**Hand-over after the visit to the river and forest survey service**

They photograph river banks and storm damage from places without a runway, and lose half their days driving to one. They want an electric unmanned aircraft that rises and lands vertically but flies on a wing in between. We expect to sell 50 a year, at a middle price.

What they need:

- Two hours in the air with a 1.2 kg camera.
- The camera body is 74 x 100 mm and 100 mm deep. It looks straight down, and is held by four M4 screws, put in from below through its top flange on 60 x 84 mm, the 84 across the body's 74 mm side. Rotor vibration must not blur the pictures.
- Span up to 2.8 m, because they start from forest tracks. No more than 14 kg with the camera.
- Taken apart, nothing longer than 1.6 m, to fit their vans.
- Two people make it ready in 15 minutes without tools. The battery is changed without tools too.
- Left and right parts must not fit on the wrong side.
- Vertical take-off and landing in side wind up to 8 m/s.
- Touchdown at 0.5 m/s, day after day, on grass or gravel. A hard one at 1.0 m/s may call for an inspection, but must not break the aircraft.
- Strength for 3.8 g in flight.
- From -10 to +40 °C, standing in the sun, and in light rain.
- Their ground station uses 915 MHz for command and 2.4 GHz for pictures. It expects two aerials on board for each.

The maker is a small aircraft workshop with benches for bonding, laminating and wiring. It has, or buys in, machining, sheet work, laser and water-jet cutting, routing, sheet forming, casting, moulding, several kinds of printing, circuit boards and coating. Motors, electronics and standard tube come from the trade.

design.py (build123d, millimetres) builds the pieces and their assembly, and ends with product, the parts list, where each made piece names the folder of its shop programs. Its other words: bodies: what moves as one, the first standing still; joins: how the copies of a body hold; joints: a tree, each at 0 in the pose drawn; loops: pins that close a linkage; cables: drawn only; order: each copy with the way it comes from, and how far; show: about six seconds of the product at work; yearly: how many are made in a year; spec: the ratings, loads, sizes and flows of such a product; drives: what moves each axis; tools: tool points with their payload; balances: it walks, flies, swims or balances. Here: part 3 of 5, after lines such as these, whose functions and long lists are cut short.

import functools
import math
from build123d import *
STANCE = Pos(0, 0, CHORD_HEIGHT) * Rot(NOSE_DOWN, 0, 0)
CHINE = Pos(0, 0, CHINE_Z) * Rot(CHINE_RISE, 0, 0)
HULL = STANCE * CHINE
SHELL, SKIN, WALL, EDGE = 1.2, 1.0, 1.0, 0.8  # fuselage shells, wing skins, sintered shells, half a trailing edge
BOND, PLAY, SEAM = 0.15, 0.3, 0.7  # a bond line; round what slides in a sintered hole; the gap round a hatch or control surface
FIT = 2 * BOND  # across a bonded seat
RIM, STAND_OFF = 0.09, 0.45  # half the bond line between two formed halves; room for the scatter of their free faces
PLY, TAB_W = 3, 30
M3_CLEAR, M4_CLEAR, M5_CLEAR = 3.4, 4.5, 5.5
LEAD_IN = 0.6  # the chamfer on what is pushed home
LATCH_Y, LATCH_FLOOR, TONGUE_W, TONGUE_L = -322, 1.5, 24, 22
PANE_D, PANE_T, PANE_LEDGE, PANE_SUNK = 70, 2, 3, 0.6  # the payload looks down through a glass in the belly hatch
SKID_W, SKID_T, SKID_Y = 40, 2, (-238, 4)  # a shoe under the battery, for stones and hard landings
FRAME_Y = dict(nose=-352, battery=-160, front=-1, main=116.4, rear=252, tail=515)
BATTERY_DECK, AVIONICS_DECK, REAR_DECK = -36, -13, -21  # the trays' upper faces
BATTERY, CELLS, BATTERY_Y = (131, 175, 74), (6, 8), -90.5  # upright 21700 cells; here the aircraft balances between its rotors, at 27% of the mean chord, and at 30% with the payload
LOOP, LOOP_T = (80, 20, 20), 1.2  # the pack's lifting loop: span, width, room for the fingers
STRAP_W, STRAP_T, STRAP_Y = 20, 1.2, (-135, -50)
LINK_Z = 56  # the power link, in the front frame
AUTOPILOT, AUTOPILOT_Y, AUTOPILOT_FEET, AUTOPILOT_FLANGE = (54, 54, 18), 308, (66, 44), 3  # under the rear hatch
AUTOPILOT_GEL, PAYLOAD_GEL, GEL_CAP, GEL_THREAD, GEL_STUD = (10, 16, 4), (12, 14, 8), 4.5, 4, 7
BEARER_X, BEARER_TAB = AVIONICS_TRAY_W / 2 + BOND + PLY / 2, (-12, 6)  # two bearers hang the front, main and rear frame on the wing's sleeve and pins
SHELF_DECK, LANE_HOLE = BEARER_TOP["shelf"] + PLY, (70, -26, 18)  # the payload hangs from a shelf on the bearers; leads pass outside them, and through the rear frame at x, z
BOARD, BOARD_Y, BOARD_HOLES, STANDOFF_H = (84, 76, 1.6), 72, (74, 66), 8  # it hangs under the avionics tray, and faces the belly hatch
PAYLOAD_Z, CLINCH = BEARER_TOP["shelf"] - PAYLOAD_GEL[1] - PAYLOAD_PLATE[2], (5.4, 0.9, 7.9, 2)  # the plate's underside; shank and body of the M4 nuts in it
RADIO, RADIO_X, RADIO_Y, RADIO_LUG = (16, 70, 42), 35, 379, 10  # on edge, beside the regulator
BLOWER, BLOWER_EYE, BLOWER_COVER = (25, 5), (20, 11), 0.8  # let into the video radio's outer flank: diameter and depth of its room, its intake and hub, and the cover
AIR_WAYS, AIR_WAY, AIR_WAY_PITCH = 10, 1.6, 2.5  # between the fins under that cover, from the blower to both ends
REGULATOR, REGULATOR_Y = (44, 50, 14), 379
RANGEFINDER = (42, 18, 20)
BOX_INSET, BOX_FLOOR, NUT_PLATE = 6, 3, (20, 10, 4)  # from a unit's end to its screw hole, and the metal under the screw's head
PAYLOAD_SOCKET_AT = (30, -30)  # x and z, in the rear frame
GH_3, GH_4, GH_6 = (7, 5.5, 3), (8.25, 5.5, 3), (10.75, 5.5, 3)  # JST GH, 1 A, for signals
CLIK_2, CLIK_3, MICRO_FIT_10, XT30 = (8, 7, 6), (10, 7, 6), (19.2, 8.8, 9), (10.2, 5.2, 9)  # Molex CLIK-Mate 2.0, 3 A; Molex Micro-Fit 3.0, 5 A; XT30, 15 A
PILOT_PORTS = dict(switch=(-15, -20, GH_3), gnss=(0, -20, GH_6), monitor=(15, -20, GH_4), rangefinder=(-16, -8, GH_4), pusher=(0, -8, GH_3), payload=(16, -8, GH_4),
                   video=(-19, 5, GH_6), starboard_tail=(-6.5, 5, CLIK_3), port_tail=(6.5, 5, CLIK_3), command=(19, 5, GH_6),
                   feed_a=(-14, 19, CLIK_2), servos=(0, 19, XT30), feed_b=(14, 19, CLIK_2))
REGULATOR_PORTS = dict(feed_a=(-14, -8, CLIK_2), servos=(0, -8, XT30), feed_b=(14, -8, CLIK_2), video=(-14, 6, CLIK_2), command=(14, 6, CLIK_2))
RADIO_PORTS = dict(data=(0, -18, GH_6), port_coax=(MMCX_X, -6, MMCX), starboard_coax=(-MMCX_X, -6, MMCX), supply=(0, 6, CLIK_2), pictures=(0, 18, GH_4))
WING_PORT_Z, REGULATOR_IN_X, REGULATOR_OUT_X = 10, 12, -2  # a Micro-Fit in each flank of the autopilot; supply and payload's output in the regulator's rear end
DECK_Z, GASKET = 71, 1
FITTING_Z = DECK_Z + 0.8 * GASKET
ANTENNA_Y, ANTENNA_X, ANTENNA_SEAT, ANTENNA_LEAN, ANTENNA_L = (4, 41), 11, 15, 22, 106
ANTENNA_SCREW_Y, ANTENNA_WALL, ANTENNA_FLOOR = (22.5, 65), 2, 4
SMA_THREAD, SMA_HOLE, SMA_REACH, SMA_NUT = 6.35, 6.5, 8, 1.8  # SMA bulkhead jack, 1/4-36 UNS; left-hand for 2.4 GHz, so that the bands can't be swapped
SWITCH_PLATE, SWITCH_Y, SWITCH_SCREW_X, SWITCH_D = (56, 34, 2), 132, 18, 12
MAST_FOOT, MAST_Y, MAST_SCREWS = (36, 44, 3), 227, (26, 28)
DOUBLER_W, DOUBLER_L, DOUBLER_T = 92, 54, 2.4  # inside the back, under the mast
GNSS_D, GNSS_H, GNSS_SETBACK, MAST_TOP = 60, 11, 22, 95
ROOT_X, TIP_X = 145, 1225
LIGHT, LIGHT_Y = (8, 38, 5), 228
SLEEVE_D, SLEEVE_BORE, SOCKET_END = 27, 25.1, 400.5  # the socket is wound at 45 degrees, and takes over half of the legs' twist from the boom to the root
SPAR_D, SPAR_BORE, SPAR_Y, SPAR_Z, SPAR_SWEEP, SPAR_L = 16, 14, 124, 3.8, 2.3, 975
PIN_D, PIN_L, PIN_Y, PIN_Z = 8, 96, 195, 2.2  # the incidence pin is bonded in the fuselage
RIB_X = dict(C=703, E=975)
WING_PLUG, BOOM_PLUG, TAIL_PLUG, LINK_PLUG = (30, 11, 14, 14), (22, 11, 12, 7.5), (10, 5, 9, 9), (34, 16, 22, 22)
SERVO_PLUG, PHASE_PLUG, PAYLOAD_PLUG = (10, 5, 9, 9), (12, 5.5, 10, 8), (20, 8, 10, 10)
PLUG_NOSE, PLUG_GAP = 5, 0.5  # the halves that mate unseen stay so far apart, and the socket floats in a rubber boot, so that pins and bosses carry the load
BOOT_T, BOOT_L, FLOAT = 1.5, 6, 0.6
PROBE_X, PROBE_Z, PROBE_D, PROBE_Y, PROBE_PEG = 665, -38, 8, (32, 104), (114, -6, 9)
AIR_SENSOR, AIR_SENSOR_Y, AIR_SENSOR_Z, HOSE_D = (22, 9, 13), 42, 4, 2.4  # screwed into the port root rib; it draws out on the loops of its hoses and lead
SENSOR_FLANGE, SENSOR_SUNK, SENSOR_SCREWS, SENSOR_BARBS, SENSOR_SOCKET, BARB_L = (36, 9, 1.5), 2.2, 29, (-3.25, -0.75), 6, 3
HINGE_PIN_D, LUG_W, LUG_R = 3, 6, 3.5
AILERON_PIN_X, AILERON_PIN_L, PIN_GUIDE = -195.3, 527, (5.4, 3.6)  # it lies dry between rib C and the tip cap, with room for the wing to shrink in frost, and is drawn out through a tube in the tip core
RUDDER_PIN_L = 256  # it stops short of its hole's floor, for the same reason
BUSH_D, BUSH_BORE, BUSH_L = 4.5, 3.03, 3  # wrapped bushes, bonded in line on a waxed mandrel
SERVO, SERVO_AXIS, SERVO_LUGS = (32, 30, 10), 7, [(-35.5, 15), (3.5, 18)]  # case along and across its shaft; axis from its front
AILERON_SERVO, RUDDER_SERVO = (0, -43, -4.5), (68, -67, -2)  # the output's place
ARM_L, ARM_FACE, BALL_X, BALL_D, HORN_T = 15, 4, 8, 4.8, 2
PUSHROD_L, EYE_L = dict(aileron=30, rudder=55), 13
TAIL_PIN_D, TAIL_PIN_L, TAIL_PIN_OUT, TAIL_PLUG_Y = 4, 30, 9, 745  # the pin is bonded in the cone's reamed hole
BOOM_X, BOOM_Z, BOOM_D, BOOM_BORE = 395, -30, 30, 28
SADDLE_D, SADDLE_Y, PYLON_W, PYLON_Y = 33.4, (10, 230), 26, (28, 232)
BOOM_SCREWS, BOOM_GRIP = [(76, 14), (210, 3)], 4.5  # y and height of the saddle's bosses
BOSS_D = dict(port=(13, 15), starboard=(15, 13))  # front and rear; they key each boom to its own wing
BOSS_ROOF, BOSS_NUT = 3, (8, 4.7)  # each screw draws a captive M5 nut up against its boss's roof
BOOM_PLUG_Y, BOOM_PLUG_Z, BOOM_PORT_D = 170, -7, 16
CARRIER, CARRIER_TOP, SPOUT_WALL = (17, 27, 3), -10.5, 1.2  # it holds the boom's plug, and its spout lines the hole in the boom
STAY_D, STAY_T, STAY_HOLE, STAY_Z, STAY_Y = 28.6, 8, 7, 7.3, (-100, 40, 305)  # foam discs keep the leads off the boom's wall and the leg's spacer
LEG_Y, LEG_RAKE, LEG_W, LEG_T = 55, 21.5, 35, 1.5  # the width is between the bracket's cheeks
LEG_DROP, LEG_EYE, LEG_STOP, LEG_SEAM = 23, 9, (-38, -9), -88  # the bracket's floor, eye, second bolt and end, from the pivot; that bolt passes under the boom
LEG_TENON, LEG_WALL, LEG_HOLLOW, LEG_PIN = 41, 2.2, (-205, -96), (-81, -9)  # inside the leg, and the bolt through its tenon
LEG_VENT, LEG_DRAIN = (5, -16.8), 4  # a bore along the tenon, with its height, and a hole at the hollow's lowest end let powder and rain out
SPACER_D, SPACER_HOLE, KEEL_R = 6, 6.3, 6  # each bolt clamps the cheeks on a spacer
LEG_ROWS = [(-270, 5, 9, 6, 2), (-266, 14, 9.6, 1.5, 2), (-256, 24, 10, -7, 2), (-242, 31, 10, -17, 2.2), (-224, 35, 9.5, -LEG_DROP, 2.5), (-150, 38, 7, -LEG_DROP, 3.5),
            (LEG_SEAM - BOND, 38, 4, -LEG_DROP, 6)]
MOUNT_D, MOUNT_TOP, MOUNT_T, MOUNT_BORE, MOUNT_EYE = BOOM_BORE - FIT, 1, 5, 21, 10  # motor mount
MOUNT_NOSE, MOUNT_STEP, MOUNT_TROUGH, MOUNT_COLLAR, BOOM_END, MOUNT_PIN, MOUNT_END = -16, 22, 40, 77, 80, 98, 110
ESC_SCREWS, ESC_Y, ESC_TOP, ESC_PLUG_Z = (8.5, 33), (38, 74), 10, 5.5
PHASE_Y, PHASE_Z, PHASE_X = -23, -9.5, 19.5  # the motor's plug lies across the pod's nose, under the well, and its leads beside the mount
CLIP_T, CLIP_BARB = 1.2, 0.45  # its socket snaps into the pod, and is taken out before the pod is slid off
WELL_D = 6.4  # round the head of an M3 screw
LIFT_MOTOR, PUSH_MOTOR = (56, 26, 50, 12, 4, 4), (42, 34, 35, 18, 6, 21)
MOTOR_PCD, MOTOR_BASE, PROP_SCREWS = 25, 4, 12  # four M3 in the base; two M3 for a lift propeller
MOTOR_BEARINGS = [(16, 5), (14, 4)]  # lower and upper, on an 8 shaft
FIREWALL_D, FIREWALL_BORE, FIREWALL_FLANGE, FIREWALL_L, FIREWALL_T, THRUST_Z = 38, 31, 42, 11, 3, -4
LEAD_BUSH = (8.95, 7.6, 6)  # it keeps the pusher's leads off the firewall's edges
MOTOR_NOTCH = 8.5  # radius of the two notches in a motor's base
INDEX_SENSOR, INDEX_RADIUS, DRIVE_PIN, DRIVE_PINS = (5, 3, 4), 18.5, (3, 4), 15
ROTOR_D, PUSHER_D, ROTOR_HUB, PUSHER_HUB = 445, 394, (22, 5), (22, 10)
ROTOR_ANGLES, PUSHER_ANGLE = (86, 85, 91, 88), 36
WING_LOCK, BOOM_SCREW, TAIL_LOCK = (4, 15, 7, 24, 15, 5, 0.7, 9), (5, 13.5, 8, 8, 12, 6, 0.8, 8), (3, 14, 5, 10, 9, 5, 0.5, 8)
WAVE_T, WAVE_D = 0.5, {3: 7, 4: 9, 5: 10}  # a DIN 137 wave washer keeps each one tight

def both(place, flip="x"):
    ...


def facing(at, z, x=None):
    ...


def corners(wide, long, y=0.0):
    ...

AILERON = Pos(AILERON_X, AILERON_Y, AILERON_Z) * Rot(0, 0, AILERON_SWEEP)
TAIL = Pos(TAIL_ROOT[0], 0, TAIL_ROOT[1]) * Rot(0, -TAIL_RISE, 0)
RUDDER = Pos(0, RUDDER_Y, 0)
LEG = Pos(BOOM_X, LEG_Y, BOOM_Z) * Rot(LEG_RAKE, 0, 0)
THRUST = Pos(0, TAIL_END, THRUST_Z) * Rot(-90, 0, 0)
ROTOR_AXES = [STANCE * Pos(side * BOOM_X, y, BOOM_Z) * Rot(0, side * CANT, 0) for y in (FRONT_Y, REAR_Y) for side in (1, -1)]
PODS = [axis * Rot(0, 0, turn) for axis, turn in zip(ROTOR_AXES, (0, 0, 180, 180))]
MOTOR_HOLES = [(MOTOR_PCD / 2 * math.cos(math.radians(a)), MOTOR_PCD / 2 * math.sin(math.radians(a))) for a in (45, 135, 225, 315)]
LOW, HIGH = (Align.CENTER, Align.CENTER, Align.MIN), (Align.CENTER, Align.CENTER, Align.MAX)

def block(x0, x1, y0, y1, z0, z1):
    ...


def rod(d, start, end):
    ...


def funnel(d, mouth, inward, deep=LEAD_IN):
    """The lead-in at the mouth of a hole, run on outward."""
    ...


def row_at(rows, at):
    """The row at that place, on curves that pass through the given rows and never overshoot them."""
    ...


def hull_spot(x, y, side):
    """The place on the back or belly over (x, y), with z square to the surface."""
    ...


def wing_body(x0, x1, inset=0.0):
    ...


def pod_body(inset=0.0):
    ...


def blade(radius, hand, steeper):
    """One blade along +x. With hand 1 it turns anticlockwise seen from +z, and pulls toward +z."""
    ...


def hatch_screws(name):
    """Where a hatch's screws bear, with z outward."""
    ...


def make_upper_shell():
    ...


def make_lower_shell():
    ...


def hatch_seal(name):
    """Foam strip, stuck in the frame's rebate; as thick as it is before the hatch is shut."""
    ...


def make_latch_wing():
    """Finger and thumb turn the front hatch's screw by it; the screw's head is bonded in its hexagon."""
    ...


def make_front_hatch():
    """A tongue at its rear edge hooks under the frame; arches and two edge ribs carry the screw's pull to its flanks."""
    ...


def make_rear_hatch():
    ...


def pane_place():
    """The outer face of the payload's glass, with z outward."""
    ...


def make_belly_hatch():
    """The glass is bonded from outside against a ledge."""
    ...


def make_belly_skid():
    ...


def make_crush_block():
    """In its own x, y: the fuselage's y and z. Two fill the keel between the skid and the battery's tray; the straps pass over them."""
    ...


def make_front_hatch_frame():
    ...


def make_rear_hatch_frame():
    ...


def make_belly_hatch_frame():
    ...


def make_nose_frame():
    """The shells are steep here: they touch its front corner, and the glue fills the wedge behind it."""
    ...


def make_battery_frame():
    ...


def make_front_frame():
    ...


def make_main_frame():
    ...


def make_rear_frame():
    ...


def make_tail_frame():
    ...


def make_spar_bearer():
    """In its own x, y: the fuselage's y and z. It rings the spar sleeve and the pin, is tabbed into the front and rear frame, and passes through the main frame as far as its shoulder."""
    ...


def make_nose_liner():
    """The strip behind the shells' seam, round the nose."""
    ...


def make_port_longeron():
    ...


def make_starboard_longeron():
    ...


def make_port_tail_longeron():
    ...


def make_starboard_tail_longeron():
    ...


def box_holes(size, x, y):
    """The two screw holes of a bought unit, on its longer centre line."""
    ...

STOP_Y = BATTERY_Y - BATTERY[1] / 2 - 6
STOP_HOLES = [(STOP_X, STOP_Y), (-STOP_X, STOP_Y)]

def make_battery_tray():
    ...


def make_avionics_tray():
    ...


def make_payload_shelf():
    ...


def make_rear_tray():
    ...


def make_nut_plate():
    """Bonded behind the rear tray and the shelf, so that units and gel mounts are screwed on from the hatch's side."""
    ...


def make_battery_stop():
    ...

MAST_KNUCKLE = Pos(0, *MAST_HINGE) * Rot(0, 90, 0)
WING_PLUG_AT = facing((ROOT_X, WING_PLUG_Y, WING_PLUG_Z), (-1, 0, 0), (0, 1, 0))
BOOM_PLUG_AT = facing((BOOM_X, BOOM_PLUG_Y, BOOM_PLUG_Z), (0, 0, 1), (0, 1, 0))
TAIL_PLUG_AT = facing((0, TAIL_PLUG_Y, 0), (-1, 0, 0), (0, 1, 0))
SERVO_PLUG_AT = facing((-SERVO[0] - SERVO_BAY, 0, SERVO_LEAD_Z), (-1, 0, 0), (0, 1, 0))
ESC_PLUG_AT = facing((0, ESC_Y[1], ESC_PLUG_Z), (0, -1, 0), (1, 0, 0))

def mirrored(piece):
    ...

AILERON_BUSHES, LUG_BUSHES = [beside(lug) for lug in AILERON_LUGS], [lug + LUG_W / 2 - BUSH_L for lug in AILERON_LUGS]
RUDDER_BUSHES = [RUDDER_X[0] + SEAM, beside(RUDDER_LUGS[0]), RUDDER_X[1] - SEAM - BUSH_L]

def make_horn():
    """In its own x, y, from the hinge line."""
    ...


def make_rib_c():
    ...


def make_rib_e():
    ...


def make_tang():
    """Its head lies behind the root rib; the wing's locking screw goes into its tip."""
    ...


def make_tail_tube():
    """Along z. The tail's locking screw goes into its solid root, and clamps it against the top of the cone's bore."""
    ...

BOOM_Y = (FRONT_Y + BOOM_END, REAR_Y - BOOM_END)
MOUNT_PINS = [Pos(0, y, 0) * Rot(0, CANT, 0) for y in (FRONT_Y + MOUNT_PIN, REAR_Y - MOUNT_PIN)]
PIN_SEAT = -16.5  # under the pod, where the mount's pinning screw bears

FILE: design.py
@functools.cache
def make_boom():
    """The port one; the holes that pin the motor mounts set their cant."""
    with BuildPart() as boom:
        with BuildSketch(Plane.XZ.offset(-BOOM_Y[1])):
            Circle(BOOM_D / 2)
            Circle(BOOM_BORE / 2, mode=Mode.SUBTRACT)
        extrude(amount=BOOM_Y[1] - BOOM_Y[0])
        with Locations(Pos(0, LEG_Y, 0) * Rot(0, 90, 0)):
            Hole(SPACER_HOLE / 2)
        with Locations((0, BOOM_PLUG_Y, BOOM_D / 2)):
            Hole(BOOM_PORT_D / 2, BOOM_D / 2)
        with Locations(*MOUNT_PINS):
            Cylinder(M3_CLEAR / 2, BOOM_D, align=HIGH, mode=Mode.SUBTRACT)
    return boom.part


def make_starboard_boom():
    return mirrored(make_boom())


LEG_BOLTS = [LEG * Pos(0, y, z) * Rot(0, 90, 0) for y, z in ((0, 0), LEG_STOP, LEG_PIN)]

def saddle_of(side):
    """A sleeve round the boom, a pylon up to the wing, and a keel for the leg; drawn to port with that side's bosses."""
    axis = lambda d, y0, y1: rod(d, (BOOM_X, y0, BOOM_Z), (BOOM_X, y1, BOOM_Z))
    with BuildPart() as saddle:
        with BuildSketch(Plane.XY.offset(BOOM_Z + 8)):
            with Locations((BOOM_X, sum(PYLON_Y) / 2)):
                Ellipse((PYLON_Y[1] - PYLON_Y[0]) / 2, PYLON_W / 2, rotation=90)
        extrude(amount=-BOOM_Z - 10)
        add(wing_body(BOOM_X - 20, BOOM_X + 20, -STAND_OFF), mode=Mode.SUBTRACT)
        add(axis(SADDLE_D, *SADDLE_Y))
        stop = LEG_BOLTS[1].position
        with BuildSketch(Plane.YZ.offset(BOOM_X)):
            with Locations((LEG_Y, BOOM_Z)):
                Circle(LEG_EYE - 1)
            with Locations((stop.Y, stop.Z)):
                Circle(KEEL_R)
            Polygon((stop.Y - KEEL_R + 0.2, stop.Z), (stop.Y + 2.4, stop.Z - 5.3), (LEG_Y + 3, BOOM_Z - 7.3), (LEG_Y - 4, BOOM_Z - 2), (stop.Y - KEEL_R + 0.2, BOOM_Z - 11), align=None)
        extrude(amount=(LEG_W - PLAY) / 2, both=True)
        for (y, z), d in zip(BOOM_SCREWS, BOSS_D[side]):
            with Locations((BOOM_X, y, z)):
                Cylinder(d / 2, z - BOOM_Z - 10, align=HIGH)
                Cylinder(M5_CLEAR / 2, 2 * BOSS_ROOF, align=HIGH, mode=Mode.SUBTRACT)
            chamfer(saddle.edges().filter_by(GeomType.CIRCLE).filter_by(lambda edge: abs(edge.radius - d / 2) < 0.01).sort_by(Axis.Z)[-1], 1)
            with BuildSketch(Plane.XY.offset(z - BOSS_ROOF)):  # the nut goes in from below, before the boom
                with Locations((BOOM_X, y)):
                    RegularPolygon((BOSS_NUT[0] + FIT) / 2, 6, major_radius=False)
            extrude(amount=-70, mode=Mode.SUBTRACT)
        add([axis(BOOM_D + FIT, 0, 300), funnel(BOOM_D + FIT, (BOOM_X, SADDLE_Y[0], BOOM_Z), (0, 1, 0)), block(BOOM_X - 20, BOOM_X + 20, 92, 196, BOOM_Z - 20, BOOM_Z + 4)],
            mode=Mode.SUBTRACT)
        with BuildSketch(Plane.XY.offset(BOOM_Z)):
            with Locations((BOOM_X, BOOM_PLUG_Y)):
                RectangleRounded(CARRIER[0] + FIT, CARRIER[1] + FIT, CARRIER[2])
            with Locations((BOOM_X, 123)):
                SlotOverall(58, 17, rotation=90)
        extrude(amount=-BOOM_Z, mode=Mode.SUBTRACT)
        with Locations(*LEG_BOLTS[:2]):
            Hole(SPACER_HOLE / 2)
    return saddle.part


def make_port_saddle():
    return saddle_of("port")


def make_starboard_saddle():
    return mirrored(saddle_of("starboard"))


def make_plug_carrier():
    """From the boom's axis. It goes in with the finished harness, whose two small plugs pass the hole first."""
    along = lambda d: rod(d, (0, -CARRIER[1], 0), (0, CARRIER[1], 0))
    seat, spout = BOOM_PLUG_Z - BOOM_PLUG[3] - BOOM_Z, (BOOM_PORT_D - FIT) / 2
    with BuildPart() as carrier:
        with BuildSketch():
            RectangleRounded(*CARRIER)
            Rectangle(BOOM_PLUG[1] + FIT, BOOM_PLUG[0] + FIT, mode=Mode.SUBTRACT)
        extrude(amount=CARRIER_TOP - BOOM_Z)
        add(along(BOOM_D + FIT), mode=Mode.SUBTRACT)
        Cylinder(spout, seat, align=LOW)
        Cylinder(spout - SPOUT_WALL, seat, align=LOW, mode=Mode.SUBTRACT)
        add(along(BOOM_BORE - 2 * SPOUT_WALL), mode=Mode.SUBTRACT)
    return carrier.part


def make_lead_stay():
    with BuildPart() as stay:
        with BuildSketch():
            Circle(STAY_D / 2)
            with Locations((0, STAY_Z)):
                Circle(STAY_HOLE / 2, mode=Mode.SUBTRACT)
                Rectangle(STAY_D - BOOM_BORE, STAY_D, align=(Align.CENTER, Align.MIN), mode=Mode.SUBTRACT)  # it is opened at this slit, and put round the leads
        extrude(amount=STAY_T)
    return stay.part


@functools.cache
def leg_cheek():
    """One side of the leg's bracket, as y along it and z up from the pivot, above the bend."""
    bend, top = 2 * LEG_T - LEG_DROP, LEG_ROWS[-1][2]
    with BuildSketch() as cheek:
        Polygon((LEG_EYE, bend), (LEG_EYE, LEG_EYE), (-LEG_EYE, LEG_EYE), (-LEG_EYE - 2, -4), (LEG_STOP[0], -1), (LEG_SEAM, top), (LEG_SEAM, bend), align=None)
        fillet(cheek.vertices().group_by(Axis.Y)[-1], LEG_EYE - 1)
        fillet(cheek.vertices().sort_by_distance((-LEG_EYE - 2, -4))[0], 5)
        with Locations((0, 0), LEG_STOP, LEG_PIN):
            Circle(M4_CLEAR / 2, mode=Mode.SUBTRACT)
    return cheek.face()


def make_leg_bracket():
    inside = LEG_W / 2
    with BuildPart() as bracket:
        with BuildSketch(Plane.XZ.offset(-LEG_EYE)):
            with Locations((0, 20 - LEG_DROP)):
                RectangleRounded(2 * (inside + LEG_T), 40, 2 * LEG_T)
                RectangleRounded(2 * inside, 40 - 2 * LEG_T, LEG_T, mode=Mode.SUBTRACT)
            with Locations((0, 2 * LEG_T - LEG_DROP + 20)):
                Rectangle(60, 40, mode=Mode.SUBTRACT)
        extrude(amount=LEG_EYE - LEG_SEAM)
        for x in (inside, -inside - LEG_T):
            extrude(Plane.YZ.offset(x) * leg_cheek(), amount=LEG_T, dir=(1, 0, 0))
    return bracket.part


def leg_body(toe, root, inset=0.0):
    """Sections between an ellipse and a rectangle, set closer toward the ends."""
    rings = []
    for y in (toe + (root - toe) * (1 - math.cos(k * math.pi / 28)) / 2 for k in range(29)):
        wide, top, bottom, square = row_at(LEG_ROWS, y)
        points = []
        for k in range(25):
            across, down = math.cos(k * math.pi / 12), math.sin(k * math.pi / 12)
            reach = (abs(across) ** square + abs(down) ** square) ** (-1 / square)
            points.append(Vector((wide / 2 - inset) * reach * across, y, (top + bottom) / 2 - ((top - bottom) / 2 - inset) * reach * down))
        way = Vector(0, 0, -((top - bottom) / 2 - inset) * math.pi / 12)
        rings.append(Wire([Edge.make_spline(points, [way, way], parameters=list(range(25)), scale=False)]))
    return Solid.make_loft(rings)


def make_leg():
    """A hollow skid with a solid toe and a flat sole; its solid tenon lies on the bracket's floor, and one bolt holds it."""
    root, floor, top = LEG_ROWS[-1][0], LEG_T + BOND - LEG_DROP, -2
    tenon, (vent, vent_z), drain_y = (LEG_W - PLAY, top - floor), LEG_VENT, LEG_HOLLOW[0] + LEG_DRAIN / 2 + PLAY
    with BuildPart() as leg:
        add(leg_body(LEG_ROWS[0][0], root))
        split(bisect_by=Plane((STANCE * LEG).inverse()))
        add(leg_body(*LEG_HOLLOW, LEG_WALL), mode=Mode.SUBTRACT)
        with BuildSketch(Plane.XZ.offset(-root)):
            with Locations((0, (top + floor) / 2)):
                RectangleRounded(*tenon, 5)
        extrude(amount=-LEG_TENON)
        add([rod(SPACER_HOLE, (-LEG_W / 2, *LEG_PIN), (LEG_W / 2, *LEG_PIN)), rod(vent, (0, LEG_HOLLOW[1] - 1, vent_z), (0, root + LEG_TENON, vent_z)),
             rod(LEG_DRAIN, (0, drain_y, -LEG_DROP - 1), (0, drain_y, 2 * LEG_WALL - LEG_DROP))], mode=Mode.SUBTRACT)
    return leg.part


def make_leg_spacer():
    with BuildPart() as spacer:
        Cylinder(SPACER_D / 2, LEG_W)
        Hole(M4_CLEAR / 2)
    return spacer.part


def make_motor_mount():
    """Turned from bar as a plug for the boom, and milled to a trough for the controller and a plate for the motor."""
    r, bore = MOUNT_D / 2, MOUNT_BORE / 2
    with BuildPart() as mount:
        with BuildSketch():
            Polygon((0, MOUNT_NOSE), (r, MOUNT_NOSE), (r, MOUNT_COLLAR), (BOOM_D / 2, MOUNT_COLLAR), (BOOM_D / 2, BOOM_END), (r, BOOM_END), (r, MOUNT_END - 0.5), (r - 0.5, MOUNT_END),
                    (bore, MOUNT_END), (bore, MOUNT_TROUGH), (0, MOUNT_TROUGH), align=None)
        revolve(axis=Axis.Y)
        add([block(-20, 20, MOUNT_NOSE, MOUNT_COLLAR - 1, MOUNT_TOP, 20), block(-20, 20, MOUNT_NOSE, MOUNT_STEP, MOUNT_TOP - MOUNT_T, -20)], mode=Mode.SUBTRACT)
        with Locations(*[(x, y, MOUNT_TOP) for x, y in MOTOR_HOLES]):
            Hole(M3_CLEAR / 2)
        with Locations((0, 0, MOUNT_TOP)):
            Hole(MOUNT_EYE / 2)
        with Locations(*[(side * ESC_SCREWS[0], ESC_SCREWS[1], MOUNT_TOP) for side in (1, -1)]):
            Hole(1.5)  # M3
        with Locations((0, MOUNT_PIN, 0)):
            Cylinder(1.5, BOOM_D, align=HIGH, mode=Mode.SUBTRACT)  # M3
    return mount.part


def make_pod():
    under, (high, wide, long, _) = MOUNT_TOP - MOUNT_T, PHASE_PLUG
    inside, floor, catch = wide / 2 + BOND, PHASE_Z - high / 2 - BOND, PHASE_Z + high / 2 + BOND
    half = [(inside + CLIP_T, -30), (inside + CLIP_T, catch + 2), (inside + 0.1, catch + 2), (wide / 2 - CLIP_BARB, catch + 0.4), (wide / 2 - CLIP_BARB, catch), (inside, catch), (inside, floor)]
    with BuildPart() as room:
        add(pod_body(WALL))
        with BuildSketch(Plane.YZ.offset(1 - long)):  # the clip for the controller's phase socket
            with Locations((PHASE_Y, 0)):
                Polygon(*half, *[(-y, z) for y, z in half[::-1]], align=None)
        extrude(amount=long - 2, dir=(1, 0, 0), mode=Mode.SUBTRACT)
        add([rod(WELL_D + 2.2, (x, y, -30), (x, y, under)) for x, y in MOTOR_HOLES] + [rod(BOOM_D + 20, (0, MOUNT_PIN - 6, 0), (0, MOUNT_END + 20, 0))], mode=Mode.SUBTRACT)
    with BuildPart() as pod:
        add(pod_body())
        add(room.part, mode=Mode.SUBTRACT)
        add(rod(BOOM_D + PLAY, (0, MOUNT_COLLAR, 0), (0, MOUNT_END + 30, 0)), mode=Mode.SUBTRACT)
        with Locations((0, 0, MOUNT_TOP + 0.5)):
            Cylinder(LIFT_MOTOR[0] / 2 + 1.5, 30, align=LOW, mode=Mode.SUBTRACT)
        with Locations(*MOTOR_HOLES):  # the motor's screws bear on the mount, and their heads locate the pod
            Cylinder(WELL_D / 2, 30, align=HIGH, mode=Mode.SUBTRACT)
        with Locations((0, MOUNT_PIN, PIN_SEAT)):
            Cylinder(WELL_D / 2, 30, align=HIGH, mode=Mode.SUBTRACT)
            Cylinder(M3_CLEAR / 2, 10, mode=Mode.SUBTRACT)
        with BuildSketch(Plane.XY.offset(-10)):  # air and rain leave under the controller, and under the motor, where the pod is lowest
            with Locations((5, 52), (-5, 52), (0, 0)):
                SlotOverall(22, 4, rotation=90)
        extrude(amount=-20, mode=Mode.SUBTRACT)
    return pod.part


def thumb_outline(sizes):
    """Points (r, z) from the tip to the top of the knurled head; z = 0 is the shoulder."""
    thread, long, stem, stem_h, head, head_h, *_ = sizes
    r = thread / 2
    return [(r - 0.5, -long), (r, 0.5 - long), (r, 0), (stem / 2, 0), (stem / 2, stem_h - (head - stem) / 2), (head / 2, stem_h), (head / 2, stem_h + head_h)]


def thumb_screw(sizes):
    outline = thumb_outline(sizes)
    with BuildPart() as screw:
        with BuildSketch(Plane.XZ):
            Polygon((0, outline[0][1]), *outline, (0, outline[-1][1]), align=None)
        revolve(axis=Axis.Z)
    return screw.part


def make_wing_lock():
    return thumb_screw(WING_LOCK)


def make_boom_screw():
    return thumb_screw(BOOM_SCREW)


def make_tail_lock():
    return thumb_screw(TAIL_LOCK)


# ---------------------------------------------------------------- bought parts

def tube(d, bore, long, lead_in=0.0):
    with BuildPart() as part:
        with BuildSketch():
            Circle(d / 2)
            if bore:
                Circle(bore / 2, mode=Mode.SUBTRACT)
        extrude(amount=long)
        if lead_in:
            chamfer(part.edges().filter_by(GeomType.CIRCLE).group_by(SortBy.RADIUS)[-1], lead_in)
    return part.part


def pin(d, long):
    with BuildPart() as part:
        Cylinder(d / 2, long, align=LOW)
        chamfer(part.edges().filter_by(GeomType.CIRCLE), d / 10)
    return part.part


def button_screw(d, long):
    """ISO 7380"""
    head, high = 1.9 * d, 0.55 * d
    with BuildPart() as screw:
        with BuildSketch(Plane.XZ):
            with BuildLine():
                Polyline((0.38 * d, high), (0, high), (0, -long), (0.38 * d, -long), (d / 2, 0.12 * d - long), (d / 2, 0), (head / 2, 0), (head / 2, 0.15 * high))
                RadiusArc((head / 2, 0.15 * high), (0.38 * d, high), -1.2 * d)
            make_face()
        revolve(axis=Axis.Z)
        with BuildSketch(Plane.XY.offset(high)):
            RegularPolygon(0.31 * d, 6, major_radius=False)
        extrude(amount=-0.35 * d, mode=Mode.SUBTRACT)
    return screw.part


def cap_screw(long):
    """ISO 4762, M3"""
    with BuildPart() as screw:
        Cylinder(2.75, 3, align=LOW)
        Cylinder(1.5, long, align=HIGH)
        with BuildSketch(Plane.XY.offset(3)):
            RegularPolygon(1.25, 6, major_radius=False)
        extrude(amount=-1.6, mode=Mode.SUBTRACT)
    return screw.part


def make_tapping_screw():
    with BuildPart() as screw:
        with BuildSketch(Plane.XZ):
            Polygon((0, -6.5), (0.2, -6.5), (1.1, -4.74), (1.1, 0), (2.1, 0), (2.1, 1.05), (1.4, 1.8), (0, 1.8), align=None)
        revolve(axis=Axis.Z)
    return screw.part


def nut(d, flats, high, collar=0.0):
    with BuildPart() as part:
        with BuildSketch():
            RegularPolygon(flats / 2, 6, major_radius=False)
        extrude(amount=high)
        if collar:
            with Locations((0, 0, high)):
                Cone(0.47 * flats, 0.4 * flats, collar, align=LOW)
        Hole(d / 2)
    return part.part


def insert(d, long):
    with BuildPart() as part:
        Cylinder((d + 1) / 2, long, align=HIGH)
        Hole(d / 2)
    return part.part


def make_latch_screw():
    """ISO 4017, M3 x 8"""
    with BuildPart() as screw:
        with BuildSketch():
            RegularPolygon(5.5 / 2, 6, major_radius=False)
        extrude(amount=2)
        Cylinder(1.5, 8, align=HIGH)
    return screw.part


def make_clinch_nut():
    shank, deep, body, high = CLINCH
    with BuildPart() as part:
        Cylinder(body / 2, high, align=LOW)
        Cylinder(shank / 2, deep, align=HIGH)
        Hole(2)
    return part.part


def gel_mount(d, high, waist):
    """A waist of silicone gel between two caps, one with an M3 stud and one tapped."""
    r = d / 2
    with BuildPart() as damper:
        with BuildSketch(Plane.XZ):
            Polygon((0, 0), (r, 0), (r, GEL_CAP), (waist / 2, GEL_CAP + 0.5), (waist / 2, high - GEL_CAP - 0.5), (r, high - GEL_CAP), (r, high), (0, high), align=None)
        revolve(axis=Axis.Z)
        Cylinder(1.5, GEL_STUD, align=HIGH)
        with Locations((0, 0, high)):
            Hole(1.5, GEL_THREAD)
    return damper.part


def motor_base(motor):
    bell, high, stator, *_ = motor
    (lower, lower_w), (upper, upper_w) = MOTOR_BEARINGS
    top = high - 5
    with BuildPart() as base:
        with BuildSketch():
            Circle(stator / 2)
            with PolarLocations(stator / 2 + 1, 2):
                Circle(MOTOR_NOTCH, mode=Mode.SUBTRACT)
        extrude(amount=MOTOR_BASE)
        Cylinder(9.5, top, align=LOW)  # the bearing tube, with a lip between the bearings
        Cylinder(6, top, align=LOW, mode=Mode.SUBTRACT)
        Cylinder(lower / 2, lower_w + 1.5, align=LOW, mode=Mode.SUBTRACT)
        with Locations((0, 0, top)):
            Hole(upper / 2, upper_w)
        with Locations(*MOTOR_HOLES):
            Cylinder(1.5, MOTOR_BASE, align=LOW, mode=Mode.SUBTRACT)
    return base.part


def motor_bearing(outer, wide):
    with BuildPart() as bearing:
        Cylinder(outer / 2, wide, align=LOW)
        Hole(4.02)
        with BuildSketch(Plane.XY, Plane.XY.offset(wide)):  # the shields lie under the rings' faces
            Circle(outer / 2 - 0.8)
            Circle(4.8, mode=Mode.SUBTRACT)
        extrude(amount=0.3, both=True, mode=Mode.SUBTRACT)
    return bearing.part


def motor_windings(motor):
    _, high, stator, stack, *_ = motor
    with BuildPart() as windings:
        with Locations((0, 0, (MOTOR_BASE + high - 4) / 2 + 0.5)):
            Cylinder(stator / 2, stack)
            Cylinder(stator / 2 - 1.5, high - MOTOR_BASE - 7)
            Cylinder(9.5, high, mode=Mode.SUBTRACT)
            with PolarLocations(stator * 0.46, 12):
                Box(stator * 0.3, 1.6, high, mode=Mode.SUBTRACT)
    return windings.part


def motor_bell(motor, screws):
    """The steel ring with its magnets, six spokes, and the shaft; its shoulder and the clip that holds it in bear on the inner rings."""
    bell, high, stator, _, shaft, stud = motor
    top = high - 2.5
    with BuildPart() as rotor:
        with BuildSketch(Plane.XZ):
            Polygon((0, 0.3), (4, 0.3), (4, 0.6), (5, 0.6), (5, 1.4), (4, 1.4), (4, top - 2.4), (4.8, top - 2.4), (4.8, top - 2), (9, top - 2), (9, top - 1.5), (stator / 2 + 0.3, top - 1.5),
                    (stator / 2 + 0.3, MOTOR_BASE + 1), (bell / 2, MOTOR_BASE + 1), (bell / 2, top - 1.5), (bell / 2 - 1.5, top), (10, top), (10, high), (shaft / 2, high), (shaft / 2, high + stud - 0.5),
                    (shaft / 2 - 0.5, high + stud), (0, high + stud), align=None)
        revolve(axis=Axis.Z)
        with BuildSketch(Plane.XY.offset(top)):
            with PolarLocations((stator / 2 + 10) / 2, 6, 30):
                RectangleRounded(stator / 2 - 13, stator * 0.24, 1.8)
        extrude(amount=-1.5, mode=Mode.SUBTRACT)
        if screws:
            with Locations((PROP_SCREWS / 2, 0, high), (-PROP_SCREWS / 2, 0, high)):
                Hole(1.5, 4)
        else:
            with Locations((DRIVE_PINS / 2, 0, high), (-DRIVE_PINS / 2, 0, high)):
                Cylinder(DRIVE_PIN[0] / 2, DRIVE_PIN[1], align=LOW)
    return rotor.part


def propeller(d, hub, hand, steeper, bore, holes):
    with BuildPart() as prop:
        Cylinder(hub[0] / 2, hub[1])
        with PolarLocations(0, 2):
            add(blade(d / 2, hand, steeper))
        Hole(bore / 2)
        with GridLocations(holes, 0, 2, 1):  # for its screws or drive pins
            Hole(1.6)
    return prop.part


def make_lift_controller():
    """In the pod's axes; its heat sink lies on the mount, and the boom's harness plugs into its rear end."""
    (x, y), (y0, y1) = ESC_SCREWS, ESC_Y
    with BuildPart() as esc:
        add(block(-13, 13, y - 4, y1, MOUNT_TOP, MOUNT_TOP + 1.5))
        add(block(-10, 10, y0, y1, MOUNT_TOP, ESC_TOP))
        add(ESC_PLUG_AT * mouth(PHASE_PLUG), mode=Mode.SUBTRACT)
        with Locations((x, y, 0), (-x, y, 0)):
            Hole(M3_CLEAR / 2)
    return esc.part


def make_servo_case():
    long, wide, thick = SERVO
    with BuildPart() as case:
        add(block(-long, 0, -SERVO_AXIS, wide - SERVO_AXIS, -thick / 2, thick / 2))
        chamfer(case.edges().filter_by(Axis.X), 0.8)
        with Locations(*SERVO_LUGS):
            Box(7, 6.4, 2)
            Hole(1.2)
        add(rod(5.06, (-6, 0, 0), (0, 0, 0)), mode=Mode.SUBTRACT)
    return case.part


def make_servo_output():
    """The spline, with its arm and screw."""
    with BuildPart() as output:
        add([rod(5, (-5.9, 0, 0), (ARM_FACE, 0, 0)), rod(4.5, (ARM_FACE, 0, 0), (ARM_FACE + 1.6, 0, 0))])
        with BuildSketch(Plane.YZ.offset(ARM_FACE)):
            Circle(4)
            SlotCenterPoint((0, -ARM_L / 2), (0, -ARM_L), 5)
            with Locations((0, -ARM_L)):
                Circle(1, mode=Mode.SUBTRACT)
        extrude(amount=-2.5)
    return output.part


def make_link_ball():
    """From the ball's centre, with its M2 stud toward -x."""
    face = ARM_FACE - BALL_X
    with BuildPart() as stud:
        Sphere(BALL_D / 2)
        add([rod(2.4, (face, 0, 0), (0, 0, 0)), rod(2, (face - 2.4, 0, 0), (face, 0, 0))])
        with BuildSketch(Plane.YZ.offset(face)):
            RegularPolygon(2, 6, major_radius=False)
        extrude(amount=1.4)
    return stud.part


def make_link_eye():
    """From the ball's centre, with its shank toward +y."""
    with BuildPart() as eye:
        add([rod(7, (-1.5, 0, 0), (1.5, 0, 0)), rod(4, (0, 2.8, 0), (0, EYE_L, 0))])
        Sphere(BALL_D / 2 + 0.03, mode=Mode.SUBTRACT)
        add(rod(2, (0, 5, 0), (0, EYE_L, 0)), mode=Mode.SUBTRACT)
    return eye.part


def pushrod(long):
    with BuildPart() as part:
        Cylinder(1, long, align=HIGH)
    return part.part


def mouth(size):
    """The room for a plug's nose, from the mating face along +z; two cut corners key it."""
    with BuildPart() as room:
        with BuildSketch() as outline:
            Rectangle(size[0] - 2, size[1] - 2)
            chamfer(outline.vertices().group_by(Axis.X)[-1], 0.8)
        extrude(amount=PLUG_NOSE + 0.2)
    return room.part


def socket(size):
    with BuildPart() as part:
        Box(*size[:3], align=LOW)
        add(mouth(size), mode=Mode.SUBTRACT)
    return part.part


def plug(size):
    wide, high, _, long = size
    with BuildPart() as part:
        Box(wide, high, long, align=HIGH)
        with BuildSketch() as nose:
            Rectangle(wide - 2.1, high - 2.1)
            chamfer(nose.vertices().group_by(Axis.X)[-1], 0.85)
        extrude(amount=PLUG_NOSE)
        chamfer(part.edges().group_by(Axis.Z)[-1], LEAD_IN)
    return part.part


def make_tail_plug():
    """A bulkhead plug; the servo plugs into its back."""
    with BuildPart() as part:
        add(plug(TAIL_PLUG))
        add(block(-20, 20, -20, 20, -TAIL_PLUG[3], -2), mode=Mode.SUBTRACT)
        add(Pos(0, 0, -TAIL_PLUG[3]) * socket(SERVO_PLUG))
    return part.part


def boot(size):
    """The rubber sleeve round a floating socket, from its mating face."""
    with BuildPart() as part:
        Box(size[0] + 2 * BOOT_T, size[1] + 2 * BOOT_T, BOOT_L, align=LOW)
        Box(*size[:2], BOOT_L, align=LOW, mode=Mode.SUBTRACT)
    return part.part


def port(at, outward, kind):
    """A socket with its plug, on a unit's face; it is wide along x, or along y on a flank."""
    wide, thick, high = kind
    return facing(at, outward, (0, 1, 0) if outward[0] else (1, 0, 0)) * block(-wide / 2, wide / 2, -thick / 2, thick / 2, -3.5, high)


def top_ports(ports, high):
    return [port((x, y, high), (0, 0, 1), kind) for x, y, kind in ports]


def unit(size, fins, ports=()):
    """A cased electronic unit with two counterbored holes for M3."""
    with BuildPart() as case:
        with BuildSketch():
            RectangleRounded(*size[:2], 2.5)
        extrude(amount=size[2])
        with BuildSketch(Plane.XY.offset(size[2])):
            with GridLocations(size[0] / (fins + 1), 0, fins, 1):
                Rectangle(2.4, size[1])
        extrude(amount=-3, mode=Mode.SUBTRACT)
        for housing in ports:
            add(housing)
        with Locations(*[(x, y, size[2]) for x, y in box_holes(size, 0, 0)]):
            CounterBoreHole(M3_CLEAR / 2, WELL_D / 2, size[2] - BOX_FLOOR)
    return case.part


UNIT_Z = REAR_DECK + 7  # where leads meet the units' ends and flanks


def radio(video):
    """It stands on edge on two lugs, with fins on both flanks. The video radio has a further socket for the payload's pictures, and a blower that drives air through its outer fins."""
    wide, long, high = RADIO
    (room, deep), (intake, hub) = BLOWER, BLOWER_EYE
    flank, cover, floor = -wide / 2, BLOWER_COVER - wide / 2, BLOWER_COVER + deep - wide / 2
    along = lambda d, x0, x1: rod(d, (x0, 0, high / 2), (x1, 0, high / 2))
    with BuildPart() as case:
        add(plain_box((wide, long, BOX_FLOOR), 2.5))
        add(plain_box((wide, long - 2 * RADIO_LUG, high), 2.5))
        with Locations(*[(side * wide / 2, 0, high / 2) for side in ((1,) if video else (1, -1))]):
            with GridLocations(0, 7, 1, 6):
                Box(3, 2.4, high - 12, mode=Mode.SUBTRACT)
        if video:
            with BuildSketch(Plane.XZ):
                with Locations(((cover + floor) / 2, high / 2)):
                    with GridLocations(0, AIR_WAY_PITCH, 1, AIR_WAYS):
                        Rectangle(deep, AIR_WAY)
            extrude(amount=long / 2, both=True, mode=Mode.SUBTRACT)
            add([along(room, cover, floor), along(intake, flank, cover)], mode=Mode.SUBTRACT)
            add(along(hub, cover, floor))
        add(top_ports([spot for name, spot in RADIO_PORTS.items() if video or name != "pictures"], high))
        with Locations(*box_holes(RADIO, 0, 0)):
            Hole(M3_CLEAR / 2)
    return case.part


def make_regulator():
    _, long, high = REGULATOR
    rear = [port((x, long / 2, UNIT_Z - REAR_DECK), (0, 1, 0), kind) for x, kind in ((REGULATOR_IN_X, XT30), (REGULATOR_OUT_X, CLIK_2))]
    return unit(REGULATOR, 7, top_ports(REGULATOR_PORTS.values(), high) + rear)


def make_air_sensor():
    """From the face of its flange, which has a rib to pull it by; its two barbs and its socket are on its back."""
    deep = AIR_SENSOR[2]
    with BuildPart() as sensor:
        add([plain_box(AIR_SENSOR, 1), plain_box(SENSOR_FLANGE, 1), port((SENSOR_SOCKET, 0, deep), (0, 0, 1), GH_4)])
        Box(14, 2, SENSOR_SUNK - 0.2, align=HIGH)
        with Locations(*[(x, 0, deep) for x in SENSOR_BARBS]):
            Cylinder(0.8, BARB_L, align=LOW)
        with GridLocations(SENSOR_SCREWS, 0, 2, 1):
            Hole(1.2)
    return sensor.part


def make_rangefinder():
    with BuildPart() as finder:
        add(plain_box(RANGEFINDER, 2.5))
        with Locations(*box_holes(RANGEFINDER, 0, 0)):
            Cylinder(1.5, 5, align=LOW, mode=Mode.SUBTRACT)
        with Locations((6, 0, RANGEFINDER[2]), (-6, 0, RANGEFINDER[2])):
            Hole(4.5, 2)
    return finder.part


def make_autopilot():
    with BuildPart() as pilot:
        with BuildSketch():
            RectangleRounded(AUTOPILOT_FEET[0] + 10, AUTOPILOT[1], 4)
            with Locations(*corners(*AUTOPILOT_FEET)):
                Circle(M3_CLEAR / 2, mode=Mode.SUBTRACT)
        extrude(amount=AUTOPILOT_FLANGE)
        Box(*AUTOPILOT, align=LOW)
        chamfer(pilot.edges().group_by(Axis.Z)[-1], 1.5)
        add(top_ports(PILOT_PORTS.values(), AUTOPILOT[2]))
        add([port((side * AUTOPILOT[0] / 2, 0, WING_PORT_Z), (side, 0, 0), MICRO_FIT_10) for side in (1, -1)])
    return pilot.part


def make_battery():
    wide, long, high = BATTERY
    with BuildPart() as pack:
        with BuildSketch():
            Rectangle(wide - 21.6, long)
            Rectangle(wide - 6, long - 21.6)
            with GridLocations((wide - 22) / (CELLS[0] - 1), (long - 22) / (CELLS[1] - 1), *CELLS):
                Circle(10.9)
            with Locations(*[(0, y - BATTERY_Y) for y in STRAP_Y]):  # pads under the straps
                Rectangle(wide, STRAP_W + 4)
        extrude(amount=high)
        span, band, room = LOOP
        with BuildSketch(Plane.XZ):  # the webbing runs round under the pack's sleeve
            with Locations((0, high)):
                RectangleRounded(span + 2 * LOOP_T, 2 * (room + LOOP_T), 15 + LOOP_T)
                RectangleRounded(span, 2 * room, 15, mode=Mode.SUBTRACT)
        extrude(amount=band / 2, both=True)
    return pack.part


def make_strap():
    """Round the battery and its tray; from the tray's upper face."""
    wide, _, high = BATTERY
    with BuildPart() as strap:
        with BuildSketch(Plane.XZ):
            with Locations((0, (high - PLY) / 2)):
                RectangleRounded(wide + 2 * STRAP_T, high + PLY + 2 * STRAP_T, STRAP_T)
                Rectangle(wide, high + PLY, mode=Mode.SUBTRACT)
        extrude(amount=STRAP_W / 2, both=True)
    return strap.part


def make_antenna():
    with BuildPart() as antenna:
        with BuildSketch(Plane.XZ):
            Polygon((SMA_THREAD / 2, 0), (5, 0), (5, 9), (4.6, 20), (3.5, 27), (3.3, ANTENNA_L - 46), (6.2, ANTENNA_L - 38), (6.8, ANTENNA_L - 18), (3.4, ANTENNA_L - 9),
                    (2.4, ANTENNA_L), (0, ANTENNA_L), (0, 7), (SMA_THREAD / 2, 7), align=None)
        revolve(axis=Axis.Z)
    return antenna.part


def make_antenna_jack():
    """From the outer face of the wall that it sits in."""
    with BuildPart() as jack:
        with BuildSketch(Plane.XY.offset(-ANTENNA_WALL)):
            RegularPolygon(4, 6, major_radius=False, rotation=30)
        extrude(amount=-2)
        add([rod(SMA_THREAD, (0, 0, -ANTENNA_WALL), (0, 0, SMA_REACH)), rod(4, (0, 0, -6), (0, 0, -3))])
    return jack.part


def make_gnss():
    with BuildPart() as disc:
        Cylinder(GNSS_D / 2, GNSS_H, align=LOW)
        fillet(disc.edges().filter_by(GeomType.CIRCLE), 3)
    return disc.part


def make_probe():
    with BuildPart() as probe:
        Cylinder(PROBE_D / 2, PROBE_Y[1] - PROBE_Y[0], align=LOW)
        fillet(probe.edges().group_by(Axis.Z)[0], 2)
        Hole(1)
    return probe.part


def plain_box(size, r):
    with BuildPart() as part:
        Box(*size, align=LOW)
        fillet(part.edges().filter_by(Axis.Z), r)
    return part.part


HEXAGON_STANDOFF_M = 3  # thread, major diameter
HEXAGON_STANDOFF_L = 8  # length
HEXAGON_STANDOFF_AF = 5.5  # width across flats
HEXAGON_STANDOFF_DEPTH = 4.0  # thread depth from each end; half of L where it runs right through


def make_hexagon_standoff_standoff():
    up = (Align.CENTER, Align.CENTER, Align.MIN)
    with BuildPart() as standoff:
        Cylinder(0.59 * HEXAGON_STANDOFF_AF, HEXAGON_STANDOFF_L, align=up)
        chamfer(standoff.edges().filter_by(GeomType.CIRCLE), 0.08 * HEXAGON_STANDOFF_AF)  # turned ends, which cut the hexagon's corners
        with BuildSketch():
            RegularPolygon(HEXAGON_STANDOFF_AF / 2, 6, major_radius=False, rotation=30)
        extrude(amount=HEXAGON_STANDOFF_L, mode=Mode.INTERSECT)
        with Locations((0, 0, 0), (0, 0, HEXAGON_STANDOFF_L - HEXAGON_STANDOFF_DEPTH)):
            Cylinder(HEXAGON_STANDOFF_M / 2, HEXAGON_STANDOFF_DEPTH, align=up, mode=Mode.SUBTRACT)  # threads, at their major diameter
    return standoff.part


PANEL_PUSH_BUTTON_BARREL = 12  # barrel thread, major diameter
PANEL_PUSH_BUTTON_HEAD = 14  # head diameter
PANEL_PUSH_BUTTON_HEAD_H = 1.5  # head height
PANEL_PUSH_BUTTON_BUTTON = 9  # button diameter
PANEL_PUSH_BUTTON_RAISE = 2  # how far the button stands above the head
PANEL_PUSH_BUTTON_TRAVEL = 1.5  # button travel
PANEL_PUSH_BUTTON_THREAD_L = 12  # threaded length behind the panel's front
PANEL_PUSH_BUTTON_DEPTH = 18  # depth behind the panel's front, without the tabs
PANEL_PUSH_BUTTON_TABS = [[-2.5, 0], [2.5, 0]]  # tabs' places, x and y
PANEL_PUSH_BUTTON_TAB_L = 5  # tab length
PANEL_PUSH_BUTTON_NUT = 14  # nut across flats
PANEL_PUSH_BUTTON_PANEL = 2  # panel thickness for which the nut is drawn
PANEL_PUSH_BUTTON_RING = []  # diameter of the light ring, on lit sizes


def make_panel_push_button_body():
    with BuildPart() as body:
        with Locations((0, 0, PANEL_PUSH_BUTTON_HEAD_H / 2)):
            Cylinder(PANEL_PUSH_BUTTON_HEAD / 2, PANEL_PUSH_BUTTON_HEAD_H)
        chamfer(body.edges().sort_by(Axis.Z)[-1], 0.8)
        with Locations((0, 0, -PANEL_PUSH_BUTTON_THREAD_L / 2)):
            Cylinder(PANEL_PUSH_BUTTON_BARREL / 2, PANEL_PUSH_BUTTON_THREAD_L)
        with Locations((0, 0, -PANEL_PUSH_BUTTON_DEPTH / 2)):
            Cylinder(PANEL_PUSH_BUTTON_BARREL / 2 - 1, PANEL_PUSH_BUTTON_DEPTH)  # plastic switch block
        with Locations(*[(x, y, -PANEL_PUSH_BUTTON_DEPTH - PANEL_PUSH_BUTTON_TAB_L / 2) for x, y in PANEL_PUSH_BUTTON_TABS]):
            Box(0.5, 2.2 if PANEL_PUSH_BUTTON_BARREL < 14 else 2.8, PANEL_PUSH_BUTTON_TAB_L)
        with Locations(*[Location((x, y, -PANEL_PUSH_BUTTON_DEPTH - PANEL_PUSH_BUTTON_TAB_L + 2), (0, 90, 0)) for x, y in PANEL_PUSH_BUTTON_TABS]):
            Cylinder(0.6, 1, mode=Mode.SUBTRACT)
        for ring in PANEL_PUSH_BUTTON_RING:  # light ring round the button
            with Locations((0, 0, PANEL_PUSH_BUTTON_HEAD_H)):
                Cylinder(ring / 2, 0.5, mode=Mode.SUBTRACT)
        with Locations((0, 0, PANEL_PUSH_BUTTON_HEAD_H - 2.6 - PANEL_PUSH_BUTTON_TRAVEL)):
            Cylinder(PANEL_PUSH_BUTTON_BUTTON / 2 + 0.1, 9, align=(Align.CENTER, Align.CENTER, Align.MIN), mode=Mode.SUBTRACT)
    return body.part

def make_panel_push_button_button():
    with BuildPart() as button:
        with Locations((0, 0, PANEL_PUSH_BUTTON_HEAD_H - 2.5)):
            Cylinder(PANEL_PUSH_BUTTON_BUTTON / 2, 2.5 + PANEL_PUSH_BUTTON_RAISE, align=(Align.CENTER, Align.CENTER, Align.MIN))
        fillet(button.edges().sort_by(Axis.Z)[-1], 0.25)
    return button.part


def make_panel_push_button_nut():
    with BuildPart() as nut:
        with BuildSketch(Plane.XY.offset(-PANEL_PUSH_BUTTON_PANEL)):
            RegularPolygon(PANEL_PUSH_BUTTON_NUT / 2, 6, major_radius=False)
            Circle(PANEL_PUSH_BUTTON_BARREL / 2 + 0.04, mode=Mode.SUBTRACT)
        extrude(amount=-3)
    return nut.part


# ---------------------------------------------------------------- assembly

FLIP = Rot(180, 0, 0)
UPRIGHT = Rot(90, 0, 0)  # stands a flat piece across the fuselage
SIDEWAYS = facing((0, 0, 0), (1, 0, 0), (0, 1, 0))  # stands a flat piece along it
AILERONS, TAILS = both(STANCE * AILERON), both(STANCE * TAIL)
RUDDERS = both(STANCE * TAIL * RUDDER)
BOARD_AT = HULL * Pos(0, BOARD_Y, AVIONICS_DECK - PLY - STANDOFF_H) * Rot(0, 180, 0)
PILOT_Z = REAR_DECK + AUTOPILOT_GEL[1]
LINK_AT = HULL * facing((0, FRAME_Y["front"] - 4, LINK_Z), (0, 1, 0), (1, 0, 0))
PAYLOAD_AT = HULL * facing((PAYLOAD_SOCKET_AT[0], FRAME_Y["rear"] - 4, PAYLOAD_SOCKET_AT[1]), (0, 1, 0), (1, 0, 0))
SWITCH_AT = STANCE * Pos(0, SWITCH_Y, FITTING_Z + SWITCH_PLATE[2])
PUSHER_AT = HULL * THRUST * Pos(0, 0, FIREWALL_T)
MOTORS = [pod * Pos(0, 0, MOUNT_TOP) for pod in PODS]
BELLS = [axis * Pos(0, 0, MOUNT_TOP) * Rot(0, 0, angle) for axis, angle in zip(ROTOR_AXES, ROTOR_ANGLES)]
PUSHER_BASE = PUSHER_AT * Rot(0, 0, 90)  # its notches lie over the firewall's holes
PUSHER_BELL = PUSHER_AT * Rot(0, 0, PUSHER_ANGLE - 90)
KNUCKLE_AT = STANCE * Pos(0, MAST_Y, FITTING_Z) * MAST_KNUCKLE
WING_SOCKETS, BOOM_SOCKETS, TAIL_SOCKETS = (both(STANCE * place * Pos(0, 0, PLUG_GAP), "y") for place in (WING_PLUG_AT, BOOM_PLUG_AT, TAIL * TAIL_PLUG_AT))
# The two port linkages: each surface's hinge, and its servo's output from there
LINKAGES = [(STANCE * AILERON, AILERON_SERVO), (STANCE * TAIL * RUDDER, RUDDER_SERVO)]
SERVOS = [place for hinge, servo in LINKAGES for place in both(hinge * Pos(servo), "z")]
SERVO_PLUGS = [place for hinge, servo in LINKAGES for place in both(hinge * Pos(servo) * SERVO_PLUG_AT, "y")]
ARM_BALLS = [hinge * Pos(x + BALL_X, y, z - ARM_L) * Rot(math.degrees(math.atan2(-z, -y)), 0, 0) for hinge, (x, y, z) in LINKAGES]
HORN_BALLS = [hinge * Pos(x + BALL_X, 0, -ARM_L) * Rot(180 + math.degrees(math.atan2(-z, -y)), 0, 0) for hinge, (x, y, z) in LINKAGES]
BUSH_SEATS = [(AILERONS[0], AILERON_BUSHES), (RUDDERS[0], RUDDER_BUSHES), (AILERONS[0], LUG_BUSHES)]
BALLS = [place for ball in ARM_BALLS + HORN_BALLS for place in both(ball, "z")]


def frame_at(name):
    return HULL * Pos(0, FRAME_Y[name] + PLY / 2, 0) * UPRIGHT


def rib_at(name):
    return [STANCE * Pos(side * RIB_X[name] - PLY / 2, 0, 0) * SIDEWAYS for side in (1, -1)]


def over(holes, z):
    return [HULL * Pos(x, y, z) for x, y in holes]


def under(holes, z):
    return [place * FLIP for place in over(holes, z)]


def pushrod_at(k, long):
    gap = ((HORN_BALLS[k].position - ARM_BALLS[k].position).length - long) / 2
    return both(ARM_BALLS[k] * Pos(0, gap, 0) * Rot(90, 0, 0))


def under_deck(x, y):
    """The height at which a nut first touches the inside of the back, or the doubler under the mast."""
    along = (CHINE.inverse() * Pos(x, y, DECK_Z)).position.Y
    return min((CHINE * hull_spot(abs(x) + 3, along + reach, 1)).position.Z for reach in (-3, 3)) - SHELL - (y > MAST_Y - MAST_FOOT[1] / 2) * (BOND + DOUBLER_T)


DECK_SCREWS = dict(antenna=[(0, y) for y in ANTENNA_SCREW_Y], switch=[(x, SWITCH_Y) for x in (SWITCH_SCREW_X, -SWITCH_SCREW_X)], mast=corners(*MAST_SCREWS, MAST_Y))
HATCH_SCREWS = [HULL * place for name in ("front", "rear", "belly") for place in hatch_screws(name)]

if __name__ == "__main__":
    m3x5, m3x6, m3x8, m3x10, m3x12, m3x14 = (button_screw(3, long) for long in (5, 6, 8, 10, 12, 14))
    m3_nut, m3_insert, nut_plate, jack_nut = nut(3, 5.5, 2.4, 1.6), insert(3, 4), make_nut_plate(), nut(SMA_THREAD, 8, SMA_NUT)
    m3_wave, m4_wave, m5_wave = (tube(WAVE_D[d], bore, WAVE_T) for d, bore in ((3, 3.2), (4, 4.3), (5, 5.3)))
    crush_block, bearer, strap, standoff = make_crush_block(), make_spar_bearer(), make_strap(), make_hexagon_standoff_standoff()
    damper, autopilot_damper, clinch_nut = gel_mount(*PAYLOAD_GEL), gel_mount(*AUTOPILOT_GEL), make_clinch_nut()
    antenna, jack, wing_lock, boom_screw, tail_lock = make_antenna(), make_antenna_jack(), make_wing_lock(), make_boom_screw(), make_tail_lock()
    rib_c, rib_e, plug_carrier, lead_stay = make_rib_c(), make_rib_e(), make_plug_carrier(), make_lead_stay()
    spar, joiner_socket, incidence_pin, tang = tube(SPAR_D, SPAR_BORE, SPAR_L, LEAD_IN), tube(SLEEVE_D, SLEEVE_BORE, SOCKET_END - ROOT_X, LEAD_IN / 2), pin(PIN_D, PIN_L), make_tang()
    lead_bush, bush, tip_washer = tube(*LEAD_BUSH), tube(BUSH_D, BUSH_BORE, BUSH_L), tube(7, 3.2, GASKET)
    wing_plug, wing_socket, wing_boot, boom_plug, boom_socket, boom_boot = (make(size) for size in (WING_PLUG, BOOM_PLUG) for make in (plug, socket, boot))
    tail_plug, tail_socket, tail_boot = make_tail_plug(), socket(TAIL_PLUG), boot(TAIL_PLUG)
    servo_plug, servo_socket, phase_plug, phase_socket = (make(size) for size in (SERVO_PLUG, PHASE_PLUG) for make in (plug, socket))
    aileron_pin, rudder_pin, light = pin(HINGE_PIN_D, AILERON_PIN_L), tube(HINGE_PIN_D, 0, RUDDER_PIN_L), plain_box(LIGHT, 1.5)
    servo_case, servo_output, tapping_screw, horn, link_ball, link_eye = make_servo_case(), make_servo_output(), make_tapping_screw(), make_horn(), make_link_ball(), make_link_eye()
    aileron_rod, rudder_rod, jam_nut = pushrod(PUSHROD_L["aileron"]), pushrod(PUSHROD_L["rudder"]), nut(2, 4, 1.6)
    tail_tube, tail_pin = make_tail_tube(), pin(TAIL_PIN_D, TAIL_PIN_L)
    leg_bracket, leg, leg_spacer = make_leg_bracket(), make_leg(), make_leg_spacer()
    leg_bolt, leg_nut, saddle_nut = button_screw(4, 45), nut(4, 7, 3.2, 1.8), nut(BOOM_SCREW[0], *BOSS_NUT)
    mount, pod, controller, motor_screw = make_motor_mount(), make_pod(), make_lift_controller(), cap_screw(8)
    lift_base, lift_windings, lift_bell = motor_base(LIFT_MOTOR), motor_windings(LIFT_MOTOR), motor_bell(LIFT_MOTOR, True)
    lower_bearing, upper_bearing = (motor_bearing(*size) for size in MOTOR_BEARINGS)
    clockwise, anticlockwise = (propeller(ROTOR_D, ROTOR_HUB, hand, 1, LIFT_MOTOR[4] + 0.1, PROP_SCREWS) for hand in (-1, 1))
    along_x = Rot(0, 90, 0)

    assembly = Compound(children=[
        HULL * make_lower_shell(),  # Lower shell-1
        HULL * make_upper_shell(),  # Upper shell-1
        HULL * make_front_hatch(),  # Front hatch-1
        HULL * make_rear_hatch(),  # Rear hatch-1
        HULL * make_belly_hatch(),  # Belly hatch-1
        HULL * pane_place() * Pos(0, 0, -PANE_T) * tube(PANE_D, 0, PANE_T),  # Payload window-1
        HULL * make_belly_skid(),  # Belly skid-1
        *[HULL * Pos(x, 0, 0) * SIDEWAYS * crush_block for x in (0, -SKID_W / 2)],  # Crush block
        HULL * make_front_hatch_frame(),  # Front hatch frame-1
        HULL * make_rear_hatch_frame(),  # Rear hatch frame-1
        HULL * make_belly_hatch_frame(),  # Belly hatch frame-1
        *[place * Pos(0, 0, -SHELL - BOND - 0.2) * m3_insert for place in HATCH_SCREWS],  # Hatch insert
        HULL * hatch_seal("front"),  # Front seal-1
        HULL * hatch_seal("rear"),  # Rear seal-1
        HATCH_SCREWS[0] * make_latch_wing(),  # Latch wing-1
        HATCH_SCREWS[0] * Pos(0, 0, LATCH_FLOOR) * make_latch_screw(),  # Latch screw-1
        *[place * m3x6 for place in HATCH_SCREWS[1:]],  # Hatch screw
        frame_at("nose") * make_nose_frame(),  # Nose frame-1
        frame_at("battery") * make_battery_frame(),  # Battery frame-1
        frame_at("front") * make_front_frame(),  # Front frame-1
        frame_at("main") * make_main_frame(),  # Main frame-1
        frame_at("rear") * make_rear_frame(),  # Rear frame-1
        frame_at("tail") * make_tail_frame(),  # Tail frame-1
        HULL * make_nose_liner(),  # Nose liner-1
        HULL * make_port_longeron(),  # Port longeron-1
        HULL * make_starboard_longeron(),  # Starboard longeron-1
        HULL * make_port_tail_longeron(),  # Port tail longeron-1
        HULL * make_starboard_tail_longeron(),  # Starboard tail longeron-1
        *[HULL * Pos(side * BEARER_X - PLY / 2, 0, 0) * SIDEWAYS * bearer for side in (1, -1)],  # Spar bearer
        HULL * Pos(0, 0, BATTERY_DECK - PLY) * make_battery_tray(),  # Battery tray-1
        HULL * Pos(0, 0, AVIONICS_DECK - PLY) * make_avionics_tray(),  # Avionics tray-1
        HULL * Pos(0, 0, SHELF_DECK - PLY) * make_payload_shelf(),  # Payload shelf-1
        HULL * Pos(0, 0, REAR_DECK - PLY) * make_rear_tray(),  # Rear tray-1
        HULL * Pos(0, STOP_Y, BATTERY_DECK) * make_battery_stop(),  # Battery stop-1
        *[place * m3x14 for place in over(STOP_HOLES, BATTERY_DECK + 2 * PLY)],  # Stop screw
